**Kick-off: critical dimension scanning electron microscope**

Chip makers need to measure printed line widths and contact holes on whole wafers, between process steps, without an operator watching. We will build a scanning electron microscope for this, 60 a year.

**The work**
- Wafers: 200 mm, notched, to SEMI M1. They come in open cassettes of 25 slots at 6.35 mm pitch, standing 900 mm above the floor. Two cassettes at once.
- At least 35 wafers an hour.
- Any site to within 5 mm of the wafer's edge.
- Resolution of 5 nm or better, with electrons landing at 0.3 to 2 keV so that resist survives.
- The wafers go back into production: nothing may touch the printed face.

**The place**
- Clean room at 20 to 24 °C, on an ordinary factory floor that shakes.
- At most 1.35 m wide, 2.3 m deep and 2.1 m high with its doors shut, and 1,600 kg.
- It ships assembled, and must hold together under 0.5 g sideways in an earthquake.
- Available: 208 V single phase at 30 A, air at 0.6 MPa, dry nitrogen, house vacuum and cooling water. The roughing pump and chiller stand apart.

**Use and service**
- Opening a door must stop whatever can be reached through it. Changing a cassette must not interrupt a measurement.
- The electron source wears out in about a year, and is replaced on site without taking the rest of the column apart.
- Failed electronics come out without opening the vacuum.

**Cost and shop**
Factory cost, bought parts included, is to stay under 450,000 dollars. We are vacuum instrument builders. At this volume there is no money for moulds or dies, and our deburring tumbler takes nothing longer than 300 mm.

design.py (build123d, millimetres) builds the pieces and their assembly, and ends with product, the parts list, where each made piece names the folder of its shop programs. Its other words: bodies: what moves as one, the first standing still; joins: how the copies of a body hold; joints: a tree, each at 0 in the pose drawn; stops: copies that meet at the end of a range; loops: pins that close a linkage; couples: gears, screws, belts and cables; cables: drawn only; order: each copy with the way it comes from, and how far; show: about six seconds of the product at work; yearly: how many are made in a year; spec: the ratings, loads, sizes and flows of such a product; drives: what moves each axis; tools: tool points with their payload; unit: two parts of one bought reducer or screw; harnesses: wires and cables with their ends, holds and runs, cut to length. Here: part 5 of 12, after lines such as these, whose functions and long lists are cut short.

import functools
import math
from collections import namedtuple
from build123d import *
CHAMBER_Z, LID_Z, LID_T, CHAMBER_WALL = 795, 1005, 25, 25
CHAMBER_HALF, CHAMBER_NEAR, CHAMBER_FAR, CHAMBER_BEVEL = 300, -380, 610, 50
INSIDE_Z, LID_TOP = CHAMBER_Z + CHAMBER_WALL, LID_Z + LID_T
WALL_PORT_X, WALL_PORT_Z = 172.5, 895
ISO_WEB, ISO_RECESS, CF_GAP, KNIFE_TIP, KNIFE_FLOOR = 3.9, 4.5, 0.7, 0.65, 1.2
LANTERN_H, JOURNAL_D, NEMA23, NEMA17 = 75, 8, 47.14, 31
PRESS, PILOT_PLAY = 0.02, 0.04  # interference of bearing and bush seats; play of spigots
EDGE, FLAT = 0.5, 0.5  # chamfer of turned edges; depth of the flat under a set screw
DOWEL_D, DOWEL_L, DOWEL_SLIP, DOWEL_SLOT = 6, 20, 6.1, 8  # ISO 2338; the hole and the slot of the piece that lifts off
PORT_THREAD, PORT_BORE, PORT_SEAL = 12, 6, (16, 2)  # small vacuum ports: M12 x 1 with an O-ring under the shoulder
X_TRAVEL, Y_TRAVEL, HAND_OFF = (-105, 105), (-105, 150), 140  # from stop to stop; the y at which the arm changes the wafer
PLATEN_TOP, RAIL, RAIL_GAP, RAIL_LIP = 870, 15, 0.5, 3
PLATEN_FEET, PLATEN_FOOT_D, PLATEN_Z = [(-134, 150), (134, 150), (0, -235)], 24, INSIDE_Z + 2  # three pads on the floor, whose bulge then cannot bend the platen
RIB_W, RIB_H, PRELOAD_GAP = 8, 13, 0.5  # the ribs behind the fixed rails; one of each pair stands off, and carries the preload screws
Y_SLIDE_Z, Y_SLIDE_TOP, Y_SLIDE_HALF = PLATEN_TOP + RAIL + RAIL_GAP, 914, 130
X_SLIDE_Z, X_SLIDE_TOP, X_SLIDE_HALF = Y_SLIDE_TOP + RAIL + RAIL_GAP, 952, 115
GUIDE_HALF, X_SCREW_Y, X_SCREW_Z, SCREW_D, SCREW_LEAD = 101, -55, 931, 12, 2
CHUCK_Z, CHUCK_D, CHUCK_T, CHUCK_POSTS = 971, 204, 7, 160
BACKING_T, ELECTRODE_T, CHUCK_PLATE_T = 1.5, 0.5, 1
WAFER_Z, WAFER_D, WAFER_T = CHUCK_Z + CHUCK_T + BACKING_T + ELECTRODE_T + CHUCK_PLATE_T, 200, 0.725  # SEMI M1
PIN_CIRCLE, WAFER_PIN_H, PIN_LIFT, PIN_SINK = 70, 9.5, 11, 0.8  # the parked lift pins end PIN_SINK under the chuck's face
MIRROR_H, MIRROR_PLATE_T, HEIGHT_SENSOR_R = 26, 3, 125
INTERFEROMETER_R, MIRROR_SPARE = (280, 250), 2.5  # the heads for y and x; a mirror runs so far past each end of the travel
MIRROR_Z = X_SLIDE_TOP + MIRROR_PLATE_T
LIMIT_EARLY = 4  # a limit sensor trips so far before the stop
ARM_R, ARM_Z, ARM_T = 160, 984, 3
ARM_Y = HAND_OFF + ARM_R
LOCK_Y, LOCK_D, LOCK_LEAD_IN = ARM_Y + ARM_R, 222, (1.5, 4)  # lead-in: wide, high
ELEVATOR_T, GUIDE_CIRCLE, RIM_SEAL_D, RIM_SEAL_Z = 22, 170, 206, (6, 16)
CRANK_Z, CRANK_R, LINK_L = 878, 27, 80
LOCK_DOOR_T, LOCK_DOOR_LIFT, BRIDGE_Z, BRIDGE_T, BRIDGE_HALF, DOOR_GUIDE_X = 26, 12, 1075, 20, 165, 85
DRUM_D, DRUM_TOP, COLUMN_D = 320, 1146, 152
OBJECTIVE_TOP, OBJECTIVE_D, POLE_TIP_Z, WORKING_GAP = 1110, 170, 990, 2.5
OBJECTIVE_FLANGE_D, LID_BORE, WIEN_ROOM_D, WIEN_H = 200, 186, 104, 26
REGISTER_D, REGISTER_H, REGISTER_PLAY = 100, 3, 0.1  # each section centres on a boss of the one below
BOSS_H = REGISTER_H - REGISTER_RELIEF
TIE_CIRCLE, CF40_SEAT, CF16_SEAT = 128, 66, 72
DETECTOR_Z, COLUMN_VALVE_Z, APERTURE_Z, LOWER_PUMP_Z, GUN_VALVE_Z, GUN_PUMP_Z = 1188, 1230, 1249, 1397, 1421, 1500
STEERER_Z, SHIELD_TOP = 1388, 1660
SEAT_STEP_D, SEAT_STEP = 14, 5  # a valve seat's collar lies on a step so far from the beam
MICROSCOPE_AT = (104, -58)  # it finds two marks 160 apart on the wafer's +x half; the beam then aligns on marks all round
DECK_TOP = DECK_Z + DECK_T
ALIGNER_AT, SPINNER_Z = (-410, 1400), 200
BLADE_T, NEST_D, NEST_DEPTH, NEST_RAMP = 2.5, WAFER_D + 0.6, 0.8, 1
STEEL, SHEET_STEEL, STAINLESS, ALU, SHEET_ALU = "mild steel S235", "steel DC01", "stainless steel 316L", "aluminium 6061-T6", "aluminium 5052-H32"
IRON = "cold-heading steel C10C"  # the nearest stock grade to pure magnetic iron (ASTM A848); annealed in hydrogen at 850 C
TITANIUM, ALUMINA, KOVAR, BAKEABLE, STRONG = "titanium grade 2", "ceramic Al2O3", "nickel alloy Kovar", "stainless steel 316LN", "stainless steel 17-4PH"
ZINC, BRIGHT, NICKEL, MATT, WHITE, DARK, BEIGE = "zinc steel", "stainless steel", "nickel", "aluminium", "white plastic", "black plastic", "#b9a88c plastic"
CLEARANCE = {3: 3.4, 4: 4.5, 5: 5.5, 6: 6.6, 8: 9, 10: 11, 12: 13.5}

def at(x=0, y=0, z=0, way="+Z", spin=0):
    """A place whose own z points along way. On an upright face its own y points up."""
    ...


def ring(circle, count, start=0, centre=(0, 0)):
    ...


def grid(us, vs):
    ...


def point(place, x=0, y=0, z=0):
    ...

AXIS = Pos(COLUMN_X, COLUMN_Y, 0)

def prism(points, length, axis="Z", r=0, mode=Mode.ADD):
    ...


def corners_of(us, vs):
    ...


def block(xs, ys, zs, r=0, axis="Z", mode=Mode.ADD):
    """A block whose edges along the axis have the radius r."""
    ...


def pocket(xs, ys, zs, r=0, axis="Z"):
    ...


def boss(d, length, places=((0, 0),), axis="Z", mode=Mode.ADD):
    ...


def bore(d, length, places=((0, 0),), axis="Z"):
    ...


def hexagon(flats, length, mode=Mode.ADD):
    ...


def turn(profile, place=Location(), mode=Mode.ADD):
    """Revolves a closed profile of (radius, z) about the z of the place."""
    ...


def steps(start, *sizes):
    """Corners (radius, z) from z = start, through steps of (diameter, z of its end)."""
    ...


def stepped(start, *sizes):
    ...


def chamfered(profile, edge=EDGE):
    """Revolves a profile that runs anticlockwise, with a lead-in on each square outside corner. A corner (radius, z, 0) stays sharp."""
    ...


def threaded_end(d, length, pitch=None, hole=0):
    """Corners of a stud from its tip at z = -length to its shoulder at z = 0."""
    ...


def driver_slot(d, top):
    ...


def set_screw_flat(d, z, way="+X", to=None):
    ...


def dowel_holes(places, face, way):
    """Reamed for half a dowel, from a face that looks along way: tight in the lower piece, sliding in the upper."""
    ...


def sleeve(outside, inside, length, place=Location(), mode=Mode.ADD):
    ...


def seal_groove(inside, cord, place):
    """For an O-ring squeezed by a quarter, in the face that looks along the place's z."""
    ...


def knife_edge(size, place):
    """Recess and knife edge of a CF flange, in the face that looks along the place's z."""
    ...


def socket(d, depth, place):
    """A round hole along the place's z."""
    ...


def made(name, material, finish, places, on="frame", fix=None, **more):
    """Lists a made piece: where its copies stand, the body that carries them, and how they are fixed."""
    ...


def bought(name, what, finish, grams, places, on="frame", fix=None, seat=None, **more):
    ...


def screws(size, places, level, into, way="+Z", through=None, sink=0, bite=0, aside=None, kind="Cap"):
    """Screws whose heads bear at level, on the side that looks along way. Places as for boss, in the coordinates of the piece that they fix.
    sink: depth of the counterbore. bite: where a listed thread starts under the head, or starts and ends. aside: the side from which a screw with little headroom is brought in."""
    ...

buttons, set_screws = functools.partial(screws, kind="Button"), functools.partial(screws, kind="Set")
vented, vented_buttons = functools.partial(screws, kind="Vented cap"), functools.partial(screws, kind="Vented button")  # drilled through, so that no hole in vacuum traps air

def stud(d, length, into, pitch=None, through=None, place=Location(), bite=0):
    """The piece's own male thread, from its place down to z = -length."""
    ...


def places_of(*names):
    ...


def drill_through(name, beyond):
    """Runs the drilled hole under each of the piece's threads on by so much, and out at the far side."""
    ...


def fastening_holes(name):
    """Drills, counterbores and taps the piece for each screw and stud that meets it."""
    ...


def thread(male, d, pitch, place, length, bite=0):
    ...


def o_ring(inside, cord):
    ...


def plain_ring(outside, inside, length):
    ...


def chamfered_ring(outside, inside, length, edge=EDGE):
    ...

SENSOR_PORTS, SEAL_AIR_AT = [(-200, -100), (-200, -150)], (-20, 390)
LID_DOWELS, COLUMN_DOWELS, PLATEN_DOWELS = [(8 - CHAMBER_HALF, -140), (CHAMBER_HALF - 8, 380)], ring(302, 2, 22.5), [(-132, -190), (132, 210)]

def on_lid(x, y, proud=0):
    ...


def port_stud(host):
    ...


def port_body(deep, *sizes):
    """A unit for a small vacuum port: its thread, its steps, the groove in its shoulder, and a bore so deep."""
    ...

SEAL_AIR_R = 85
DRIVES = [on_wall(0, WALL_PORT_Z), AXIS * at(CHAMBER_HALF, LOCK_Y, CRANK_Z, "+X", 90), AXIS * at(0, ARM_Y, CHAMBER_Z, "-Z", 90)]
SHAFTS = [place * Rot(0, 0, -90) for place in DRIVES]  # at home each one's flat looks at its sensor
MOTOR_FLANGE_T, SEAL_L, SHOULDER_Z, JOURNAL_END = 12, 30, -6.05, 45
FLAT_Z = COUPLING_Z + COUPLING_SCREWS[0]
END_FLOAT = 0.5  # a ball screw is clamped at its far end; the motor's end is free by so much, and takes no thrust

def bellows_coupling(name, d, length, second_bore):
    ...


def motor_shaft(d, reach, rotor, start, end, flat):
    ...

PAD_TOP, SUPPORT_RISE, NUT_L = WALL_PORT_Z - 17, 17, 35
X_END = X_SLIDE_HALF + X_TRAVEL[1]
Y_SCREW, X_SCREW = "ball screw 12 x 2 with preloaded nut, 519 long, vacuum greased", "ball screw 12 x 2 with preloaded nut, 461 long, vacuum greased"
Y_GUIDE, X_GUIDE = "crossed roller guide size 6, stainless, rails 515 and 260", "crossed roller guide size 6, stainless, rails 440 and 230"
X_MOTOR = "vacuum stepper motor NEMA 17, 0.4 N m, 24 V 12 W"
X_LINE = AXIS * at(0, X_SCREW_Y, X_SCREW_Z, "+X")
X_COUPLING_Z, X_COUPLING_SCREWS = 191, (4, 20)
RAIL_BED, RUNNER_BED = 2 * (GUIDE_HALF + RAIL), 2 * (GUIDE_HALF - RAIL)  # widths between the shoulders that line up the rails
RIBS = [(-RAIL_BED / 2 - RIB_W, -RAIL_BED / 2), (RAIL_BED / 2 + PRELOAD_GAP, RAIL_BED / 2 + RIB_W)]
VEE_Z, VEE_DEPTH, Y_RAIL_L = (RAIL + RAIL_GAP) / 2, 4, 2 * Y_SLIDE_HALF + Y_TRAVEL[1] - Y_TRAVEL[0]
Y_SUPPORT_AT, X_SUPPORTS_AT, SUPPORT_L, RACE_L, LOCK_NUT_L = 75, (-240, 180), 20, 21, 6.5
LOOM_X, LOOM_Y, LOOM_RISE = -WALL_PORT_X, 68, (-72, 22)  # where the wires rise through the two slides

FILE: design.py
def rail_holes(length):
    return [(length / 2 - 20) * k / 3 for k in (-3, -1, 1, 3)]


def preload_screws(length, middle, bed, rail, way):
    """One at the rollers' height beside each screw of the rail, which is tightened after them."""
    return set_screws("M4x8", [(middle + u, bed + VEE_Z) for u in rail_holes(length)], RAIL_BED / 2 + RIB_W, rail, way)


@made("Platen", ALU, NICKEL, AXIS * at(z=PLATEN_Z), fix=[vented("M6x25", PLATEN_FEET, 12, "Chamber", sink=PLATEN_TOP - PLATEN_Z - 12),
                                                         preload_screws(Y_RAIL_L, sum(Y_TRAVEL) / 2, PLATEN_TOP - PLATEN_Z, "Y rail-1", "+X")])
def make_platen():
    high, ends = PLATEN_TOP - PLATEN_Z, (-253, ARM_Y - 2)
    with BuildPart() as p:
        block(290, ends, (0, high), r=8)
        for rib in RIBS:
            block(rib, ends, (high, high + RIB_H))
        block(42, (Y_SUPPORT_AT - 15, Y_SUPPORT_AT + 15), (0, PAD_TOP - PLATEN_Z), r=3)
        pocket(50, (ARM_Y - 18, ARM_Y + 18), (0, high), r=16)  # round the arm's shaft
        for ys in ((-215, 35), (105, 250)):
            pocket(150, ys, (0, high), r=16)
        dowel_holes(PLATEN_DOWELS, 0, "-Z")
        bore(DOWEL_D - 0.2, (0, high), PLATEN_DOWELS)
        fastening_holes("Platen")
    return p.part


def fixed_rail(name, length):
    with BuildPart() as p:
        prism([(0, 0), (RAIL, 0), (RAIL, RAIL), (0, RAIL), (0, VEE_Z + VEE_DEPTH), (VEE_DEPTH, VEE_Z), (0, VEE_Z - VEE_DEPTH)], length, "Y")
        fastening_holes(name)
    return p.part


def moving_rail(name, length):
    tip, half = VEE_DEPTH - 0.04, VEE_DEPTH - 0.04 + RAIL_GAP
    with BuildPart() as p:
        prism([(-RAIL, RAIL_GAP), (-RAIL_GAP, RAIL_GAP), (-RAIL_GAP, VEE_Z - half), (tip, VEE_Z), (-RAIL_GAP, VEE_Z + half), (-RAIL_GAP, RAIL + RAIL_GAP), (-RAIL, RAIL + RAIL_GAP)], length, "Y")
        fastening_holes(name)
    return p.part


def fixed_rail_screws(length, into):
    return vented("M4x20", grid([9.5], rail_holes(length)), RAIL - 5, into, sink=5)


def moving_rail_screws(length, into):
    return vented("M4x20", grid([-8], rail_holes(length)), RAIL_GAP + 5, into, "-Z", sink=5)


def guides(y, z, spin):
    return [AXIS * at(0, y, z, spin=spin + flip) * Pos(GUIDE_HALF, 0) for flip in (0, 180)]


@bought("Y rail", Y_GUIDE, BRIGHT, 800, guides(sum(Y_TRAVEL) / 2, PLATEN_TOP, 0), fix=fixed_rail_screws(Y_RAIL_L, "Platen"))
def make_y_rail():
    return fixed_rail("Y rail", Y_RAIL_L)


@bought("Y runner", Y_GUIDE, BRIGHT, 450, guides(0, PLATEN_TOP, 0), on="y slide", fix=moving_rail_screws(2 * Y_SLIDE_HALF, "Y slide"))
def make_y_runner():
    return moving_rail("Y runner", 2 * Y_SLIDE_HALF)


@bought("X rail", X_GUIDE, BRIGHT, 700, guides(0, Y_SLIDE_TOP, 90), on="y slide", fix=fixed_rail_screws(2 * X_END, "Y slide"))
def make_x_rail():
    return fixed_rail("X rail", 2 * X_END)


@bought("X runner", X_GUIDE, BRIGHT, 400, guides(0, Y_SLIDE_TOP, 90), on="x slide", fix=moving_rail_screws(2 * X_SLIDE_HALF, "X slide"))
def make_x_runner():
    return moving_rail("X runner", 2 * X_SLIDE_HALF)


@made("Y slide", ALU, NICKEL, AXIS * at(z=Y_SLIDE_Z), on="y slide", fix=preload_screws(2 * X_END, 0, Y_SLIDE_TOP - Y_SLIDE_Z, "X rail-1", "+Y"))
def make_y_slide():
    screw_z, high, ends = WALL_PORT_Z - Y_SLIDE_Z, Y_SLIDE_TOP - Y_SLIDE_Z, (-252, X_END)
    with BuildPart() as p:
        block(ends, 2 * Y_SLIDE_HALF, (0, high), r=5)
        for rib in RIBS:
            block(ends, rib, (high, high + RIB_H))
        block(RUNNER_BED, 2 * Y_SLIDE_HALF, (-RAIL_LIP, 0))
        pocket(25, 2 * Y_SLIDE_HALF, (-RAIL_LIP, screw_z + 12.5))
        pocket(46, (NUT_L + 2 - Y_SLIDE_HALF, Y_SLIDE_HALF + 10), (-RAIL_LIP, screw_z + 12.5), r=9)
        pocket((LOOM_X - 18, LOOM_X + 18), (LOOM_Y - 16, LOOM_Y + 16), (0, high), r=9)
        fastening_holes("Y slide")
    return p.part


@made("X slide", ALU, NICKEL, AXIS * at(z=X_SLIDE_Z), on="x slide")
def make_x_slide():
    screw_z, high, nut_end = X_SCREW_Z - X_SLIDE_Z, X_SLIDE_TOP - X_SLIDE_Z, NUT_L + 2 - X_SLIDE_HALF
    with BuildPart() as p:
        block(2 * X_SLIDE_HALF, 2 * X_SLIDE_HALF, (0, high), r=5)
        block(2 * X_SLIDE_HALF, RUNNER_BED, (-RAIL_LIP, 0))
        block((-X_SLIDE_HALF, nut_end), (X_SCREW_Y - 25, X_SCREW_Y + 25), (-6, 0))
        pocket(2 * X_SLIDE_HALF, (X_SCREW_Y - 12.5, X_SCREW_Y + 12.5), (-6, screw_z + 13))
        pocket((nut_end, X_SLIDE_HALF + 10), (X_SCREW_Y - 23, X_SCREW_Y + 23), (-RAIL_LIP, screw_z + 13), r=9)
        bore(25, (-RAIL_LIP, high), [(0, 0), LOOM_RISE])
        bore(42, (high - 5, high))
        fastening_holes("X slide")
    return p.part


STOP_D, STOP_H = 16, 30


@made("Stop post", STRONG, BRIGHT, [AXIS * at(60, y + s * (Y_SLIDE_HALF + STOP_D / 2), PLATEN_TOP) for s, y in zip((-1, 1), Y_TRAVEL)] + [AXIS * at(-X_END - STOP_D / 2, 40, Y_SLIDE_TOP)],
      on=["frame", "frame", "y slide"], fix=stud(8, 12, ["Platen-1", "Platen-1", "Y slide-1"]))
def make_stop_post():  # bears the stalled motor
    with BuildPart() as p:
        chamfered([*threaded_end(8, 12), *steps(0, (STOP_D, STOP_H)), (0, STOP_H)])
        driver_slot(STOP_D, STOP_H)
    return p.part


LIMITS = [AXIS * at(-60, y + s * (Y_SLIDE_HALF - LIMIT_EARLY), PLATEN_TOP) for s, y in zip((-1, 1), Y_TRAVEL)] + [AXIS * at(s * (X_END - LIMIT_EARLY), 10, Y_SLIDE_TOP) for s in (-1, 1)]


@bought("Limit sensor", "inductive limit sensor for vacuum, vented M5 stud, 24 V 0.2 W", BRIGHT, 8, LIMITS, on=["frame", "frame", "y slide", "y slide"], fix=stud(5, 8, ["Platen-1", "Platen-1", "Y slide-1", "Y slide-1"]))
def make_limit_sensor():  # the slide passes 1 above it
    with BuildPart() as p:
        stepped(-8, (5, 0), (10, RAIL + RAIL_GAP - RAIL_LIP - 1))
        hexagon(11, (0, 3))
    return p.part


BAND_W, BAND_T, BUNDLE_W, BUNDLE_H = 14, 1, 4, 3.2  # the flat band of the y loop, the round bundle of the x loop
Y_LOOP_END, X_LOOP_END, SLIDE_LANE = 225, 70, LOOM_Y + 11
CLAMPS = [AXIS * at(LOOM_X, 45, INSIDE_Z), AXIS * at(LOOM_X, 98, Y_SLIDE_Z, "-Z"), AXIS * at(-125, LOOM_Y, Y_SLIDE_TOP, spin=90), AXIS * at(-36, LOOM_RISE[1], X_SLIDE_Z - RAIL_LIP, "-Z", 90)]


@made("Loom clamp", "PEEK", BEIGE, CLAMPS, on=["frame", "y slide", "y slide", "x slide"], fix=vented_buttons("M3x10", grid(27, 0), 6, ["Chamber-1", "Y slide-1", "Y slide-1", "X slide-1"]))
def make_loom_clamp():  # at each end of both rolling loops
    with BuildPart() as p:
        block(34, 10, (0, 6), r=2)
        pocket(BAND_W, 10, (0, BAND_T))
        pocket(BUNDLE_W, 10, (0, BUNDLE_H))
        fastening_holes("Loom clamp")
    return p.part


Y_FIXED_Z, FIXED_THREAD_L = CHAMBER_NEAR - Y_SUPPORT_AT, LOCK_NUT_L + 2
FIXED_ENDS = [DRIVES[0] * Pos(0, 0, Y_FIXED_Z), X_LINE * Pos(0, 0, X_SUPPORTS_AT[0])]


def ball_screw(fixed, shoulder, tip):
    """From the lock nut's thread, through the support at fixed, to the motor's journal."""
    stepped(fixed - RACE_L / 2 - FIXED_THREAD_L, (JOURNAL_D, fixed + RACE_L / 2), (SCREW_D, shoulder), (JOURNAL_D, tip))


def fixed_thread(fixed):
    return [thread(True, JOURNAL_D, 1, at(z=fixed - RACE_L / 2 + 1), FIXED_THREAD_L + 1)]


@bought("Y screw", Y_SCREW, BRIGHT, 400, SHAFTS[0], on="y screw", threads=fixed_thread(Y_FIXED_Z))
def make_y_screw():
    with BuildPart() as p:
        ball_screw(Y_FIXED_Z, SHOULDER_Z - END_FLOAT, JOURNAL_END)
        set_screw_flat(JOURNAL_D, FLAT_Z, to=JOURNAL_END)
    return p.part


@bought("X screw", X_SCREW, BRIGHT, 370, X_LINE, on="x screw", threads=fixed_thread(X_SUPPORTS_AT[0]))
def make_x_screw():
    with BuildPart() as p:
        ball_screw(X_SUPPORTS_AT[0], X_SUPPORTS_AT[1] - SUPPORT_L / 2 - END_FLOAT, 202)
        set_screw_flat(JOURNAL_D, X_COUPLING_Z + X_COUPLING_SCREWS[0], "+Y")
    return p.part


def ball_nut(name):
    with BuildPart() as p:
        stepped(-NUT_L, (24, 0), (46, 8))
        for ys in ((-23, -14), (14, 23)):
            pocket(46, ys, (0, 8))
        bore(SCREW_D + 0.06, (-NUT_L, 8))
        fastening_holes(name)
    return p.part


@bought("Y nut", Y_SCREW, BRIGHT, 150, AXIS * at(0, -Y_SLIDE_HALF, WALL_PORT_Z, "-Y"), on="y slide", fix=vented("M4x20", grid(36, 0), 8, "Y slide"))
def make_y_nut():
    return ball_nut("Y nut")


@bought("X nut", X_SCREW, BRIGHT, 150, AXIS * at(-X_SLIDE_HALF, X_SCREW_Y, X_SCREW_Z, "-X"), on="x slide", fix=vented("M4x20", grid(36, 0), 8, "X slide"))
def make_x_nut():
    return ball_nut("X nut")


FIXED_SUPPORT = "fixed-side ball screw support unit with a preloaded pair of angular contact bearings, bore 8, vacuum greased"


def support_block(name, seat):
    block(42, SUPPORT_L, (0, 7))
    block(22, SUPPORT_L, (0, SUPPORT_RISE + 10))
    bore(seat, SUPPORT_L, [(0, SUPPORT_RISE)], "Y")
    fastening_holes(name)


@bought("Screw support", FIXED_SUPPORT, BRIGHT, 100, [AXIS * at(0, Y_SUPPORT_AT, PAD_TOP), AXIS * at(X_SUPPORTS_AT[0], X_SCREW_Y, Y_SLIDE_TOP, spin=90)],
        on=["frame", "y slide"], fix=vented("M4x20", grid(32, 0), 7, ["Platen-1", "Y slide-1"]))
def make_screw_support():
    with BuildPart() as p:
        support_block("Screw support", SCREW_D + 0.4)
        bore(15.04, 14.02, [(0, SUPPORT_RISE)], "Y")
    return p.part


@bought("Support race", FIXED_SUPPORT, BRIGHT, 21, FIXED_ENDS, on=["y screw", "x screw"], threads=[thread(False, JOURNAL_D, 1, at(z=-RACE_L / 2), LOCK_NUT_L)])
def make_support_race():  # the unit's inner rings and spacers, and its lock nut M8x1, which clamps them against the screw's shoulder
    with BuildPart() as p:
        boss(SCREW_D, RACE_L)
        boss(15, 14)
        hexagon(13, (-RACE_L / 2 - LOCK_NUT_L, -RACE_L / 2))
        bore(JOURNAL_D, RACE_L + 2 * LOCK_NUT_L)
    return p.part


@bought("Floating support", "floating-side ball screw support unit with one ball bearing, bore 8, vacuum greased", BRIGHT, 110, AXIS * at(X_SUPPORTS_AT[1], X_SCREW_Y, Y_SLIDE_TOP, spin=90), on="y slide", fix=vented("M4x20", grid(32, 0), 7, "Y slide"))
def make_floating_support():
    with BuildPart() as p:
        support_block("Floating support", JOURNAL_D + 0.04)
    return p.part


@bought("X coupling", "bellows coupling 19 x 24 with set screws, bores 8 and 5", BRIGHT, 22, X_LINE * Pos(0, 0, X_COUPLING_Z), on="x screw",
        fix=[set_screws("M3x5", [(0, z)], d / 2 - FLAT + 5, shaft, "+Y", bite=(0, 5 - FLAT), sink=3) for z, d, shaft in zip(X_COUPLING_SCREWS, (JOURNAL_D, 5), ("X screw", "X motor shaft"))])
def make_x_coupling():
    return bellows_coupling("X coupling", 19, 24, 5)


@made("X motor plate", ALU, NICKEL, X_LINE * Pos(0, 0, X_END), on="y slide", fix=[vented("M4x20", grid(36, [-32]), 8, "Y slide"), vented_buttons("M3x10", grid(NEMA17, NEMA17), 2.5, "X motor", "-Z", sink=2.5, bite=5.5)])
def make_x_motor_plate():
    with BuildPart() as p:
        block(54, (-42, 22), (0, 8), r=4)
        bore(22.1, (0, 8))  # NEMA 17 pilot
        fastening_holes("X motor plate")
    return p.part


@bought("X motor", X_MOTOR, BRIGHT, 260, X_LINE * Pos(0, 0, X_END + 8), on="y slide")
def make_x_motor():
    with BuildPart() as p:
        block(42, 42, (0, 40), r=4)
        boss(22, (-2, 0))
        bore(5.06, (-2, 37))
        bore(22, (8, 30))
        fastening_holes("X motor")
    return p.part


@bought("X motor shaft", X_MOTOR, BRIGHT, 60, X_LINE * Pos(0, 0, X_END + 8), on="x screw")
def make_x_motor_shaft():
    return motor_shaft(5, 24, 21, 8, 30, (X_COUPLING_Z + X_COUPLING_SCREWS[1] - X_END - 8, "+Y"))


LIFTER, LIFTER_AT, SPIDER_Z = "vacuum piezo linear actuator 25 mm, 11 stroke, 10 N, 24 V 2 W", AXIS * at(z=X_SLIDE_TOP - 5), X_SLIDE_TOP + 1

LIFT_PINS, CHUCK_SCREWS = ring(PIN_CIRCLE, 3, 90), ring(CHUCK_POSTS, 3, 90)
CONTACTS, ELECTRODE_LEADS = grid(0, 120), grid(100, [30])
FOOT_T, CAP_T, STANDOFF_D, SPIDER_T = 2, 6.5, 14, 6


@bought("Pin lifter", LIFTER, BRIGHT, 70, LIFTER_AT, on="x slide", fix=vented_buttons("M3x10", ring(33, 3, 30), 2, "X slide"))
def make_pin_lifter():
    with BuildPart() as p:
        stepped(-30, (24.8, 0), (40, 2))
        pocket(12.1, 12.1, (-26, PIN_LIFT - 22))
        bore(6.06, (-26, 2))
        fastening_holes("Pin lifter")
    return p.part


@bought("Pin lifter rod", LIFTER, BRIGHT, 10, LIFTER_AT, on="lift pins")
def make_pin_lifter_rod():
    with BuildPart() as p:
        block(12, 12, (-26, -22))
        boss(6, (-22, 6))
        fastening_holes("Pin lifter rod")
    return p.part


@made("Pin spider", TITANIUM, "titanium", AXIS * at(z=SPIDER_Z), on="lift pins", fix=vented_buttons("M3x10", [(0, 0)], SPIDER_T, "Pin lifter rod", bite=SPIDER_T))
def make_pin_spider():
    with BuildPart() as p:
        prism(ring(PIN_CIRCLE + 24, 3, 90), (0, SPIDER_T), r=6)
        fastening_holes("Pin spider")
    return p.part


def wafer_pin(thread_l, d, high):
    with BuildPart() as p:
        chamfered([*threaded_end(3, thread_l), (d / 2, 0, 0), (d / 2, high), (0, high)])
    return p.part


@made("Lift pin", "PEEK", BEIGE, [AXIS * at(x, y, SPIDER_Z + SPIDER_T) for x, y in LIFT_PINS], on="lift pins", fix=stud(3, SPIDER_T, "Pin spider"))
def make_lift_pin():
    return wafer_pin(SPIDER_T, 4, WAFER_Z - PIN_SINK - SPIDER_Z - SPIDER_T)


FLEXURE_WINDOW = [(-30, 1), (-8, 1), (-8, 8), (8, 8), (8, 1), (30, 1), (30, 11), (-30, 11)]
FLEXURE_WINDOWS = [[(*point(Rot(0, 0, 120 * k) * at(0, CHUCK_POSTS / 2, spin=flip), u, v)[:2], 1) for u, v in FLEXURE_WINDOW] for k in range(3) for flip in (0, 180)]


@made("Mirror plate", "nickel alloy Invar", NICKEL, AXIS * at(z=X_SLIDE_TOP), on="x slide")
def make_mirror_plate():  # the chuck's feet clamp it by three flexures, so the mirrors keep their distance from the chuck's centre when the slide warms
    with BuildPart() as p:
        block((-X_SLIDE_HALF - 3, X_SLIDE_HALF - 5), (-X_SLIDE_HALF - 3, X_SLIDE_HALF - 5), (0, MIRROR_PLATE_T), r=2)
        bore(PIN_CIRCLE + 24, (0, MIRROR_PLATE_T))
        bore(25, (0, MIRROR_PLATE_T), [LOOM_RISE])
        for corners in FLEXURE_WINDOWS:
            prism(corners, (0, MIRROR_PLATE_T), mode=Mode.SUBTRACT)
        fastening_holes("Mirror plate")
    return p.part


@made("Insulator foot", TITANIUM, "titanium", [AXIS * at(x, y, MIRROR_Z) for x, y in CHUCK_SCREWS], on="x slide", fix=stud(6, 8 + MIRROR_PLATE_T, "X slide", through="Mirror plate"))
def make_insulator_foot():
    with BuildPart() as p:
        chamfered([*threaded_end(6, 8 + MIRROR_PLATE_T, hole=1.5), *steps(0, (STANDOFF_D, FOOT_T)), (0.75, FOOT_T, 0)], 0.2)
    return p.part


@made("Chuck insulator", ALUMINA, "white ceramic", [AXIS * at(x, y, MIRROR_Z + FOOT_T) for x, y in CHUCK_SCREWS], on="x slide")
def make_chuck_insulator():  # brazed between foot and cap: no screw bridges the wafer's bias
    return plain_ring(STANDOFF_D, 6, (0, CHUCK_Z - MIRROR_Z - FOOT_T - CAP_T))


@made("Insulator cap", TITANIUM, "titanium", [AXIS * at(x, y, CHUCK_Z - CAP_T) for x, y in CHUCK_SCREWS], on="x slide")
def make_insulator_cap():
    with BuildPart() as p:
        chamfered(corners_of((0, STANDOFF_D / 2), (0, CAP_T)))
        bore(3, (0, CAP_T))  # M3 right through
        fastening_holes("Insulator cap")
    return p.part


@made("Chuck frame", TITANIUM, "titanium", AXIS * at(z=CHUCK_Z), on="x slide", fix=vented_buttons("M3x10", CHUCK_SCREWS, 4, "Insulator cap", sink=3))
def make_chuck_frame():
    with BuildPart() as p:
        chamfered(corners_of((0, CHUCK_D / 2), (0, CHUCK_T)))
        bore(5, (0, CHUCK_T), LIFT_PINS + ELECTRODE_LEADS)
        bore(8, (0, CHUCK_T))  # clears the screw of the raised spider
        fastening_holes("Chuck frame")
    return p.part


def chuck_ceramic(t, *more):
    with BuildPart() as p:
        boss(CHUCK_D, (0, t))
        bore(5, (0, t), [*LIFT_PINS, *CONTACTS, *more])
        bore(9, (0, t), CHUCK_SCREWS)
    return p.part


@made("Chuck backing", ALUMINA, "white ceramic", AXIS * at(z=CHUCK_Z + CHUCK_T), on="x slide")
def make_chuck_backing():
    return chuck_ceramic(BACKING_T, *ELECTRODE_LEADS)


ELECTRODE_Z = CHUCK_Z + CHUCK_T + BACKING_T


@made("Chuck electrode", TITANIUM, "titanium", [AXIS * at(z=ELECTRODE_Z), AXIS * at(z=ELECTRODE_Z + ELECTRODE_T) * Rot(0, 180, 0)], on="x slide")
def make_chuck_electrode():  # one pole of the electrostatic chuck
    with BuildPart() as p:
        boss(CHUCK_D - 8, (0, ELECTRODE_T))
        pocket((-CHUCK_D, 7), CHUCK_D, (0, ELECTRODE_T))
        fillet(p.edges().filter_by(Axis.Z).group_by(Axis.X)[0], 3)
        bore(9, (0, ELECTRODE_T), LIFT_PINS[2:])
        bore(13, (0, ELECTRODE_T), CHUCK_SCREWS[2:])
    return p.part


@made("Chuck plate", ALUMINA, "white ceramic", AXIS * at(z=WAFER_Z - CHUCK_PLATE_T), on="x slide")
def make_chuck_plate():
    return chuck_ceramic(CHUCK_PLATE_T)


@bought("Wafer contact", "spring contact pin M4 for vacuum, unplated titanium with a tungsten carbide needle, tip radius 5 microns, 0.2 N, drawn pressed in", "titanium", 2,
        [AXIS * at(x, y, CHUCK_Z, "-Z") for x, y in CONTACTS], on="x slide", fix=stud(4, CHUCK_T, "Chuck frame"))
def make_wafer_contact():  # pierces the film on the wafer's back, and gives it the bias of the chuck frame; both together push less than the wafer weighs
    tip = CHUCK_Z - WAFER_Z
    with BuildPart() as p:
        turn([(0, tip), *steps(tip + 1.5, (1.5, -CHUCK_T), (4, 0)), (0, 0)])
        hexagon(7, (0, 3))
    return p.part


@bought("Stage mirror", "glass-ceramic bar mirror 260 x 23 x 10", "chrome", 151, [AXIS * at(0, 0, MIRROR_Z, spin=spin) * Pos(0, 2 - X_SLIDE_HALF) for spin in (0, -90)], on="x slide", material="glass")
def make_stage_mirror():  # covers the longer travel from stop to stop, so both beams keep their count at the hand-off
    with BuildPart() as p:
        block((Y_TRAVEL[0] - MIRROR_SPARE, Y_TRAVEL[1] + MIRROR_SPARE), 10, (0, MIRROR_H - MIRROR_PLATE_T))
    return p.part


INTERFEROMETERS, MOUNT_H = [AXIS * Rot(0, 0, spin) * at(0, -r, LID_Z, "-Z") for spin, r in zip((0, -90), INTERFEROMETER_R)], LID_Z - X_SLIDE_TOP - MIRROR_H


@made("Interferometer mount", "nickel alloy Invar", NICKEL, INTERFEROMETERS, fix=vented("M4x20", grid(56, 0), 8, "Chamber lid"))
def make_interferometer_mount():  # hangs from the lid, so that the stage is measured from the column
    with BuildPart() as p:
        block(72, 24, (0, 8), r=4)
        block(40, 24, (0, MOUNT_H))
        fastening_holes("Interferometer mount")
    return p.part


@bought("Interferometer", "plane mirror interferometer head for vacuum, fibre fed", BRIGHT, 180, [place * Pos(0, 0, MOUNT_H) for place in INTERFEROMETERS], fix=vented("M4x20", grid(28, 0), MIRROR_H - 14, "Interferometer mount", sink=14))
def make_interferometer():
    with BuildPart() as p:
        block(40, (-16, 12), (0, MIRROR_H), r=2)
        bore(6, (-16, -14), ring(12.7, 2, 90, (0, MIRROR_H / 2)), "Y")
        fastening_holes("Interferometer")
    return p.part


HEIGHT_HEAD_H = 19


def height_head(name):
    """One end of a light beam that grazes the wafer under the lens at 5 degrees."""
    with BuildPart() as p:
        block(40, 36, (0, HEIGHT_HEAD_H), r=3)
        bore(7, (-20, -17), [(0, 14)], "X")
        fastening_holes(name)
    return p.part


HEIGHT_SCREWS = vented("M4x20", grid(0, 24), HEIGHT_HEAD_H - 8, "Chamber lid", sink=8)


@bought("Height projector", "slit projector with LED for vacuum, 5 V 0.2 W", BRIGHT, 110, AXIS * at(HEIGHT_SENSOR_R, 0, LID_Z, "-Z"), fix=HEIGHT_SCREWS)
def make_height_projector():
    return height_head("Height projector")


@bought("Height receiver", "position sensing photodiode with lens for vacuum, 5 V 0.1 W", BRIGHT, 110, AXIS * at(-HEIGHT_SENSOR_R, 0, LID_Z, "-Z", 180), fix=HEIGHT_SCREWS)
def make_height_receiver():
    return height_head("Height receiver")


def small_feedthrough():
    with BuildPart() as p:
        stepped(-10, (16, 0), (36, 12), (14, 20))
    return p.part


@bought("Fibre feedthrough", "hermetic feedthrough for optical fibres, M16 with O-ring", BRIGHT, 90, on_lid(*SENSOR_PORTS[1]), fix=stud(16, 10, "Chamber lid", 1))
def make_fibre_feedthrough():
    return small_feedthrough()


@bought("Wafer", "silicon wafer 200 mm", "#59606e paint", 53, [AXIS * at(0, LOCK_Y, LID_Z + ELEVATOR_T + WAFER_PIN_H), at(*ALIGNER_AT, DECK_TOP + SPINNER_Z)], on=["elevator", "spinner"], prop=True)
def make_wafer():  # one waits in the lock while the next is aligned
    with BuildPart() as p:
        boss(WAFER_D, (0, WAFER_T))
        prism([(0, WAFER_D / 2 - 1), (2, WAFER_D / 2 + 1), (-2, WAFER_D / 2 + 1)], (0, WAFER_T), mode=Mode.SUBTRACT)
    return p.part


# ---------------------------------------------------------------- transfer arm, elevator and lock door

ARM_HEAD, CRANK_X, CRANK_T, LINK_T, PEDESTAL_X = CHAMBER_Z - ARM_Z, 8, 12, 10, (41, 126)
# While the lock is vented, the atmosphere presses 3.9 kN through the link onto the crank at its dead centre: 5.1 kN on the near bearing, 1.2 on the far one
CRANK_BEARING, CRANK_SHAFT_D, CRANK_TAIL_D, CRANK_BORE, CRANK_HUB, LINK_PIN_D, PEDESTAL_T = (20, 52, 15), 25, 16, 16, 15, 16, 19
LINK_PINS = [AXIS * at(CRANK_X, LOCK_Y, CRANK_Z + CRANK_R + z, "-X") for z in (0, LINK_L)]
GUIDES, GUIDE_POST_H, GUIDE_ROD_D, GUIDE_ROD_L = ring(GUIDE_CIRCLE, 3, 90, (0, LOCK_Y)), 115, 12, 110


@made("Arm shaft", STAINLESS, BRIGHT, SHAFTS[2], on="transfer arm")
def make_arm_shaft():
    with BuildPart() as p:
        chamfered([(0, ARM_HEAD - 2.5), *steps(ARM_HEAD - 2.5, (8 - PILOT_PLAY, ARM_HEAD), (24, SHOULDER_Z - 4), (14, SHOULDER_Z), (JOURNAL_D, JOURNAL_END)), (0, JOURNAL_END)])
        set_screw_flat(JOURNAL_D, FLAT_Z, to=JOURNAL_END)
        fastening_holes("Arm shaft")
    return p.part


@made("Transfer arm", ALU, MATT, AXIS * at(0, ARM_Y, ARM_Z), on="transfer arm", fix=vented_buttons("M3x10", ring(16, 3), ARM_T, "Arm shaft"))
def make_transfer_arm():
    inner, outer, finger, back, tip = ARM_R - 60, ARM_R + 58, 16, -46, 87
    hand = [(inner - 18, back - 18, 12), (outer, back - 18), (outer, -tip), (outer + finger, -tip), (outer + finger, tip), (outer, tip), (outer, back), (inner, back), (inner - finger, -22)]
    with BuildPart() as p:
        prism(hand + [(-x, -y, *r) for x, y, *r in hand], (0, ARM_T), r=6)
        bore(8, (0, ARM_T))
        fastening_holes("Transfer arm")
    return p.part


PAD_CONE, PAD_ANGLES = 5, (50, 198, 310)


@made("Arm pad", "PEEK", BEIGE, [AXIS * at(0, ARM_Y, ARM_Z + ARM_T, spin=hand) * at(ARM_R, spin=angle) * Pos((NEST_D + PAD_CONE) / 2, 0) for hand in (0, 180) for angle in PAD_ANGLES],
      on="transfer arm", fix=stud(3, ARM_T, "Transfer arm"))
def make_arm_pad():  # the outer 3 mm of the wafer's back lie on its ledge, and the cone keeps the wafer's edge
    with BuildPart() as p:
        turn([*threaded_end(3, ARM_T), (6, 0), (6, 1), (PAD_CONE / 2, 1), (1.3, 2.6), (0, 2.6)])
    return p.part


@made("Crank shaft", STRONG, BRIGHT, SHAFTS[1], on="elevator crank")
def make_crank_shaft():  # stiff between its bearings; the slender tail brings only torque to the feedthrough
    tip, (near, far) = CRANK_X - CHAMBER_HALF, (x - CHAMBER_HALF for x in PEDESTAL_X)
    seat = CRANK_BEARING[0] + 0.01  # k5
    with BuildPart() as p:
        chamfered([(0, tip), *steps(tip, (CRANK_BORE - PILOT_PLAY, tip + CRANK_T), (seat, near), (CRANK_SHAFT_D, far), (seat, far + CRANK_BEARING[2] + 1), (CRANK_TAIL_D, SHOULDER_Z - END_FLOAT), (JOURNAL_D, JOURNAL_END)),
                   (0, JOURNAL_END)], 0.3)
        set_screw_flat(JOURNAL_D, FLAT_Z, to=JOURNAL_END)
        fastening_holes("Crank shaft")
        drill_through("Crank shaft", CRANK_BORE)
    return p.part


@made("Crank", STAINLESS, BRIGHT, AXIS * at(CRANK_X, LOCK_Y, CRANK_Z, "+X"), on="elevator crank", fix=vented("M4x20", [(0, CRANK_T / 2)], CRANK_HUB, "Crank shaft", "+X"))
def make_crank():
    with BuildPart() as p:
        block(2 * CRANK_HUB, (-CRANK_HUB, CRANK_R + 12), (0, CRANK_T), r=9)
        bore(CRANK_BORE, (0, CRANK_T))
        fastening_holes("Crank")
    return p.part


PEDESTALS, PEDESTAL_FOOT = [AXIS * at(x, LOCK_Y, CRANK_Z, way) for x, way in zip(PEDESTAL_X, ("-X", "+X"))], 15


@made("Crank pedestal", ALU, NICKEL, PEDESTALS, fix=vented("M6x25", grid(94, [PEDESTAL_T / 2]), INSIDE_Z - CRANK_Z + PEDESTAL_FOOT, "Chamber", "+Y"))
def make_crank_pedestal():  # the two lips hold the shaft between them; both feet are tightened with the shaft in place
    sole, toe, half = INSIDE_Z - CRANK_Z, 55, 35
    instep = sole + PEDESTAL_FOOT
    with BuildPart() as p:
        prism([(-toe, sole), (toe, sole), (toe, instep), (half, instep, 5.5), (half, half, 16), (-half, half, 16), (-half, instep, 5.5), (-toe, instep)], (0, PEDESTAL_T))
        bore(CRANK_BEARING[1] - PRESS / 2, (0, CRANK_BEARING[2]))
        bore(44, (0, PEDESTAL_T))
        fastening_holes("Crank pedestal")
    return p.part


@bought("Crank bearing outer", "BEARING 6304", BRIGHT, 0, PEDESTALS)
def make_crank_bearing_outer():
    return chamfered_ring(CRANK_BEARING[1], 30.8, (0, CRANK_BEARING[2]), 0.3)


@bought("Crank bearing inner", "BEARING 6304", BRIGHT, 0, PEDESTALS, on="elevator crank")
def make_crank_bearing_inner():
    return chamfered_ring(30.2, CRANK_BEARING[0], (0, CRANK_BEARING[2]), 0.3)


@made("Link", "PEEK", BEIGE, LINK_PINS[0] * Pos(0, 0, 0.05), on="link")
def make_link():
    with BuildPart() as p:
        with BuildSketch(), Locations((0, LINK_L / 2)):
            SlotCenterToCenter(LINK_L, LINK_PIN_D + 12, rotation=90)
        extrude(amount=LINK_T)
        bore(LINK_PIN_D, (0, LINK_T), [(0, 0), (0, LINK_L)])
    return p.part


@made("Link pin", STRONG, BRIGHT, LINK_PINS, on=["elevator crank", "elevator"], fix=stud(10, 11, ["Crank-1", "Elevator lug-1"], 1))
def make_link_pin():
    top = LINK_T + 5
    with BuildPart() as p:
        chamfered([*threaded_end(10, 11, 1), *steps(0, (LINK_PIN_D - 0.05, LINK_T + 0.1), (LINK_PIN_D + 5, top)), (0, top)], 0.3)
        driver_slot(LINK_PIN_D + 5, top)
    return p.part


@made("Elevator lug", STAINLESS, BRIGHT, AXIS * at(CRANK_X, LOCK_Y, LID_Z, "+X"), on="elevator", fix=vented("M4x20", grid(42, [CRANK_T / 2]), -8, "Elevator", "-Y"))
def make_elevator_lug():
    with BuildPart() as p:
        prism([(-29, 0), (-29, -8), (-11, -8, 4.5), (-11, -31, 8), (11, -31, 8), (11, -8, 4.5), (29, -8), (29, 0)], (0, CRANK_T))
        fastening_holes("Elevator lug")
    return p.part


@made("Elevator", ALU, MATT, AXIS * at(0, LOCK_Y, LID_Z), on="elevator")
def make_elevator():
    with BuildPart() as p:
        chamfered(corners_of((0, LOCK_D / 2 - 1), (0, ELEVATOR_T)), 1)
        sleeve(LOCK_D, RIM_SEAL_D, RIM_SEAL_Z, mode=Mode.SUBTRACT)
        bore(3, (-LOCK_D / 2, -SEAL_AIR_R), [(0, 11)], "X")  # air to the rim seal
        bore(4.2, (0, 14), [(-SEAL_AIR_R, 0)])
        fastening_holes("Elevator")
    return p.part


@bought("Rim seal", "inflatable seal FKM 206 x 10 x 6.5, moulded retracted, 2.5 of reach, drawn deflated", "black rubber", 60, AXIS * at(0, LOCK_Y, LID_Z), on="elevator", material="rubber FKM")
def make_rim_seal():  # pumped out by the roughing line, it springs back under the elevator's rim; without its hollow and its air stem
    return plain_ring(LOCK_D - 3, RIM_SEAL_D, RIM_SEAL_Z)


@made("Wafer pin", "PEEK", BEIGE, [AXIS * at(x, LOCK_Y + y, LID_Z + ELEVATOR_T) for x, y in LIFT_PINS], on="elevator", fix=stud(3, 6, "Elevator"))
def make_wafer_pin():  # the blade passes with 2 to the lid and 2 to the wafer; the stage waits meanwhile, and the levelling valves hold the lock within 0.3
    return wafer_pin(6, 5, WAFER_PIN_H)


@made("Guide rod", "stainless steel 440C", BRIGHT, [AXIS * at(x, y, LID_Z, "-Z") for x, y in GUIDES], on="elevator", fix=stud(8, 12, "Elevator"))
def make_guide_rod():
    with BuildPart() as p:
        chamfered([*threaded_end(8, 12), *steps(0, (GUIDE_ROD_D, GUIDE_ROD_L)), (0, GUIDE_ROD_L)])
        driver_slot(GUIDE_ROD_D, GUIDE_ROD_L)
    return p.part


@made("Guide post", ALU, NICKEL, [AXIS * at(x, y, INSIDE_Z) for x, y in GUIDES], fix=vented("M4x20", ring(44, 3, 90), 8, "Chamber"))
def make_guide_post():
    with BuildPart() as p:
        chamfered([*steps(0, (54, 8), (32, GUIDE_POST_H)), *steps(GUIDE_POST_H, (21 - PRESS, GUIDE_POST_H - 30)), (7, GUIDE_POST_H - 30, 0), (7, 0, 0)])
        bore(3, 32, [(0, 14)], "X")  # vents the bore
        fastening_holes("Guide post")
    return p.part


@bought("Ball bush", "linear ball bush 12 x 21 x 30, stainless", BRIGHT, 35, [AXIS * at(x, y, INSIDE_Z + GUIDE_POST_H - 30) for x, y in GUIDES])
def make_ball_bush():
    return chamfered_ring(21, GUIDE_ROD_D + 0.04, (0, 30))


LOCK_CYLINDER = "compact air cylinder 50 x 15 with end switches and a rod lock, applied by a spring and released by air"
DOOR_TOP, ROD_LOCK_H, BARREL_H = LID_TOP + LOCK_DOOR_T, 45, 42
BRIDGE = AXIS * at(0, LOCK_Y, BRIDGE_Z)
LOCK_DOOR_D, LOCK_RECESS, LOCK_SHIELD_H = 260, 10, 15
LOCK_PORTS = [(0, -(WAFER_D + PORT_BORE) / 2), (55, -68)]  # the valve's, which opens beyond the wafer's edge, and the gauge's
ON_LOCK_PORTS = [on_lid(x, LOCK_Y + y, LOCK_DOOR_T) for x, y in LOCK_PORTS]
DOVETAIL_R, DOVETAIL_W, DOVETAIL_DEPTH, DOVETAIL_ANGLE, DOVETAIL_ENTRY = 120, 7, 3, 60, 8  # keeps the O-ring; the cutter enters by one round spot


@made("Lock door", ALU, MATT, on_lid(0, LOCK_Y), on="lock door")
def make_lock_door():
    r, root = LOCK_DOOR_D / 2, DOVETAIL_W / 2
    mouth = root - DOVETAIL_DEPTH / math.tan(math.radians(DOVETAIL_ANGLE))
    with BuildPart() as p:
        chamfered([(0, LOCK_RECESS), (107, LOCK_RECESS), (107, 0), (r, 0), (r, LOCK_DOOR_T - 2), (r - 2, LOCK_DOOR_T), (0, LOCK_DOOR_T)])
        turn([(DOVETAIL_R - mouth, 0), (DOVETAIL_R + mouth, 0), (DOVETAIL_R + root, DOVETAIL_DEPTH), (DOVETAIL_R - root, DOVETAIL_DEPTH)], mode=Mode.SUBTRACT)
        bore(DOVETAIL_ENTRY, (0, DOVETAIL_DEPTH), [(DOVETAIL_R, 0)])
        bore(PORT_BORE, (0, LOCK_DOOR_T), LOCK_PORTS)
        fastening_holes("Lock door")
    return p.part


@bought("Lock seal", "ORING 236x4", "black rubber", 0, on_lid(0, LOCK_Y, 1), on="lock door", material="rubber FKM")
def make_lock_seal():
    return o_ring(236, 4)


@bought("Lock valve", "roughing and purge valve M12 with two seats, each opened by air and shut by a spring; sintered diffuser in the purge seat, 5 l/min", BRIGHT, 220, ON_LOCK_PORTS[0], on="lock door", fix=port_stud("Lock door"))
def make_lock_valve():
    with BuildPart() as p:
        boss(12.7, 56, [(0, 15)], "X")
        port_body(15, (30, 30), (34, 60))
        bore(8, 56, [(0, 15)], "X")
    return p.part


@bought("Lock gauge", "load lock gauge M12: Pirani and piezo cells, with relays for vacuum and atmosphere, 24 V 1.2 W", BRIGHT, 170, ON_LOCK_PORTS[1], on="lock door", fix=port_stud("Lock door"))
def make_lock_gauge():
    with BuildPart() as p:
        port_body(14, (28, 26), (12, 66))
        block(36, 36, (26, 60), r=4)
    return p.part


@bought("Port seal", "ORING {}x{}".format(*PORT_SEAL), "black rubber", 0, [place * Pos(0, 0, PORT_SEAL[1] / 4) for place in places_of("Seal valve", "Relief valve", "Lock valve", "Lock gauge")],
        on=["frame"] * 2 + ["lock door"] * 2, material="rubber FKM")
def make_port_seal():
    return o_ring(*PORT_SEAL)


@made("Door guide", STAINLESS, BRIGHT, [on_lid(s * DOOR_GUIDE_X, LOCK_Y, LOCK_DOOR_T) for s in (-1, 1)], on="lock door", fix=stud(6, 10, "Lock door"))
def make_door_guide():
    with BuildPart() as p:
        chamfered([*threaded_end(6, 10), *steps(0, (20, BRIDGE_Z - DOOR_TOP - LOCK_DOOR_LIFT), (11.95, 42)), (0, 42)])
        driver_slot(12, 42)
    return p.part


@made("Lock shield", ALU, MATT, on_lid(0, LOCK_Y), fix=screws("M5x25", ring(LOCK_DOOR_D + 19, 3, 30), LOCK_SHIELD_H, "Chamber lid"))
def make_lock_shield():  # closes the gap round the raised door, so that the purge gas leaves toward the robot
    with BuildPart() as p:
        sleeve(LOCK_DOOR_D + 34, LOCK_DOOR_D + 4, (0, LOCK_SHIELD_H))
        pocket(LOCK_DOOR_D + 34, (82, LOCK_DOOR_D), (0, LOCK_SHIELD_H))
        fillet(p.edges().filter_by(Axis.Z).group_by(Axis.Y)[-1], 2)
        fastening_holes("Lock shield")
    return p.part


@made("Bridge post", ALU, MATT, [on_lid(s * BRIDGE_HALF, LOCK_Y) for s in (-1, 1)])
def make_bridge_post():
    return chamfered_ring(30, CLEARANCE[8], (0, BRIDGE_Z - LID_TOP))


@made("Bridge", ALU, MATT, BRIDGE, fix=screws("M8x80", grid(2 * BRIDGE_HALF, 0), BRIDGE_T, "Chamber lid"))
def make_bridge():
    with BuildPart() as p:
        block(2 * BRIDGE_HALF + 36, 70, (0, BRIDGE_T), r=16)
        bore(20, (0, BRIDGE_T))
        bore(14 - PRESS, (0, BRIDGE_T), grid(2 * DOOR_GUIDE_X, 0))
        fastening_holes("Bridge")
    return p.part


@bought("Guide bush", "dry plain bush 12 x 14 x 20", "bronze", 6, [BRIDGE * Pos(s * DOOR_GUIDE_X, 0) for s in (-1, 1)])
def make_guide_bush():
    return plain_ring(14, 12, (0, BRIDGE_T))


@bought("Lock cylinder", LOCK_CYLINDER, MATT, 850, BRIDGE * Pos(0, 0, BRIDGE_T), fix=screws("M6x100", grid(50, 50), ROD_LOCK_H + BARREL_H, "Bridge"))
def make_lock_cylinder():  # the rod lock lets the door rise, and lets it sink only while the closing side has air
    with BuildPart() as p:
        block(64, 64, (0, ROD_LOCK_H - 1), r=6)
        block(62, 62, (ROD_LOCK_H - 1, ROD_LOCK_H), r=5)
        block(64, 64, (ROD_LOCK_H, ROD_LOCK_H + BARREL_H), r=6)
        boss(12, (32, 42), [(0, ROD_LOCK_H / 2)], "X")  # the lock's release port
        bore(16.06, (0, ROD_LOCK_H + 12))
        bore(50, (ROD_LOCK_H + 11, ROD_LOCK_H + 24 + LOCK_DOOR_LIFT))
        fastening_holes("Lock cylinder")
    return p.part


DUMP_VALVE, DUMP_VALVE_L = BRIDGE * at(32, 0, BRIDGE_T + ROD_LOCK_H + BARREL_H - 7, "+X"), 40


@bought("Dump valve", "3/2 solenoid safety exhaust valve M5 with a monitored spool, exhausts without current, 24 V 1 W", DARK, 90, DUMP_VALVE, fix=stud(5, 5, "Lock cylinder"))
def make_dump_valve():  # empties the closing side, and so applies the rod lock, when a port door opens
    with BuildPart() as p:
        stepped(-5, (5, 0), (12, DUMP_VALVE_L))
        block(20, 20, (6, DUMP_VALVE_L - 6), r=2)
        boss(17, (10, 38), [(0, DUMP_VALVE_L / 2)], "Y")
        bore(2.5, (-5, DUMP_VALVE_L))
    return p.part


@bought("Lock piston", LOCK_CYLINDER, BRIGHT, 200, on_lid(0, LOCK_Y, LOCK_DOOR_T), on="lock door", fix=stud(8, 8, "Lock door"))
def make_lock_piston():
    face = BRIDGE_Z + BRIDGE_T + ROD_LOCK_H - DOOR_TOP
    with BuildPart() as p:
        stepped(-8, (8, 0), (16, face + 12), (49.9, face + 22))
    return p.part


# ---------------------------------------------------------------- electron column

def radial(angle, r, z):
    """A place on the column that looks outward."""
    return AXIS * Rot(0, 0, angle) * at(r, 0, z, "+X")


def tie_screws(size, high, sink, start, into, through=None):
    """Four long screws; those of the next section stand 14 degrees on."""
    return screws(size, ring(TIE_CIRCLE, 4, start), high - sink, into, through=through, sink=sink)


def side_ports(name, size, d, places, reach=0):
    """CF ports on spot faces, bored to the beam and so far beyond it."""
    for place in (places_of(name)[0].inverse() * place for place in places):
        socket(size[0] + 2, (0, 12), place)
        knife_edge(size, place)
        socket(d, (-math.hypot(place.position.X, place.position.Y) - reach, 0), place)


def valve_step(name, port):
    socket(SEAT_STEP_D, (SEAT_STEP - CF16_SEAT, 0), places_of(name)[0].inverse() * port)


DETECTOR_PORT, APERTURE_PORT, STEERER_PORT = radial(90, CF40_SEAT, DETECTOR_Z), radial(0, CF16_SEAT, APERTURE_Z), radial(270, CF16_SEAT, STEERER_Z)
PUMP_PORTS = [radial(180, CF40_SEAT, LOWER_PUMP_Z), radial(90, CF40_SEAT, GUN_PUMP_Z)]
VALVE_PORTS = [radial(180, CF16_SEAT, COLUMN_VALVE_Z), radial(0, CF16_SEAT, GUN_VALVE_Z)]
DRUM_PORTS = [radial(-101, DRUM_D / 2 - 3, 1079), radial(-65, DRUM_D / 2 - 3, 1086)]
LINER_D, LINER_BORE, COIL_Z, BEAM_BORE, ON_GASKET = 44, 30, 1032, 8, Pos(0, 0, CF_GAP)
DEFLECTOR_Z, DEFLECTOR_L, DEFLECTOR_ARC, WIEN_ARC, SEGMENT_R = (COIL_Z + 14, COIL_Z + 44), 26, 39, 80, LINER_BORE / 2 - 0.03
WIEN_Z, WIEN_YOKE_D, WIEN_YOKE_BORE, WIEN_CORE_D = OBJECTIVE_TOP + 2, WIEN_ROOM_D - REGISTER_PLAY, 84, 10
LEAD_ANGLE, LEAD_R, LEAD_DEPTH, COIL_LEAD_R = -65, 92, 6, 66  # the wires' way through the objective's flange
LEAD_HOLE, LEAD_SLOT, LEAD_BUSH_BORE = 8, 10, 5.5
LEAD_HOLES = ring(2 * COIL_LEAD_R, 1, LEAD_ANGLE) + ring(2 * LEAD_R, 1, LEAD_ANGLE)
BOBBIN_T, TUBE_D, TUBE_DIP, TUBE_FLANGE_D, TUBE_FLANGE_T = 2, 10, 7, 46, 4
LENS = AXIS * at(z=POLE_TIP_Z)
YOKE_Z = OBJECTIVE_TOP - 15 - POLE_TIP_Z


def section_outside(high, boss_on_top=True):
    """Corners of a column section, from the recess in its underside round to its top."""
    r = COLUMN_D / 2
    return [(REGISTER_D / 2, REGISTER_H), (REGISTER_D / 2, 0), (r, 0), (r, high), *(steps(high, (REGISTER_D - REGISTER_PLAY, high + BOSS_H)) if boss_on_top else [])]


@made("Column base", BAKEABLE, NICKEL, AXIS * at(z=LID_TOP), fix=screws("M8x80", ring(302, 8), 67, "Chamber lid", sink=DRUM_TOP - LID_TOP - 67))
def make_column_base():
    high, room = DRUM_TOP - LID_TOP, OBJECTIVE_TOP - LID_TOP
    with BuildPart() as p:
        chamfered([*steps(0, (DRUM_D, high), (REGISTER_D - REGISTER_PLAY, high + BOSS_H)),
                   *steps(high + BOSS_H, (50, WIEN_Z + WIEN_H - LID_TOP), (WIEN_ROOM_D, room), (OBJECTIVE_FLANGE_D, room - 12), (OBJECTIVE_FLANGE_D + 4, 0))])
        seal_groove(274, 4, at(way="-Z"))
        seal_groove(66, 3, at(z=high + REGISTER_H))
        bore(28, (0, high), [MICROSCOPE_AT])
        for place in (places_of("Column base")[0].inverse() * port for port in DRUM_PORTS):
            socket(54, (0, 5), place)
            socket(8, (-60, 0), place)
        dowel_holes(COLUMN_DOWELS, 0, "-Z")
        fastening_holes("Column base")
    return p.part

@bought("Base seal", "ORING 274x4", "black rubber", 0, on_lid(0, 0, 1), material="rubber FKM")
def make_base_seal():
    return o_ring(274, 4)


@bought("Bias feedthrough", "high-voltage feedthrough 12 kV, M16 with O-ring", BRIGHT, 150, DRUM_PORTS[0], fix=stud(16, 10, "Column base", 1))
def make_bias_feedthrough():
    with BuildPart() as p:
        stepped(-10, (16, 0), (52, 9), (24, 20), (15, 40))
    return p.part


@bought("Signal feedthrough", "hermetic 26-pin feedthrough M16 with O-ring", "#d8d5cb plastic", 90, [DRUM_PORTS[1], on_lid(*SENSOR_PORTS[0])], fix=stud(16, 10, ["Column base-1", "Chamber lid-1"], 1))
def make_signal_feedthrough():  # one for the lens, one for the height sensor
    return small_feedthrough()


@made("Inner pole", IRON, NICKEL, LENS, fix=[vented("M6x25", ring(OBJECTIVE_FLANGE_D - 16, 4, 0), YOKE_Z, "Column base", "-Z"), vented("M4x20", ring(OBJECTIVE_D - 11, 4, 45), YOKE_Z + 10, "Outer pole", sink=5)])
def make_inner_pole():
    top, seat = OBJECTIVE_TOP - POLE_TIP_Z, COIL_Z - POLE_TIP_Z
    with BuildPart() as p:
        chamfered([(8, 0, 0), (12, 0), *steps(seat - 8, (64, YOKE_Z), (OBJECTIVE_FLANGE_D - REGISTER_PLAY, top)),
                   *steps(top, (58, top - LEAD_DEPTH), (LINER_D + 4, seat + 12), (LINER_D, seat)), (12.5, seat, 0), (12.5, 14), (8, 11.3)])
        with BuildSketch(Plane.XY.offset(top)), PolarLocations(LEAD_R / 2, 1, LEAD_ANGLE):
            SlotCenterToCenter(LEAD_R, LEAD_SLOT)
        extrude(amount=-LEAD_DEPTH, mode=Mode.SUBTRACT)
        bore(LEAD_HOLE, (YOKE_Z, top), LEAD_HOLES)
        fastening_holes("Inner pole")
    return p.part
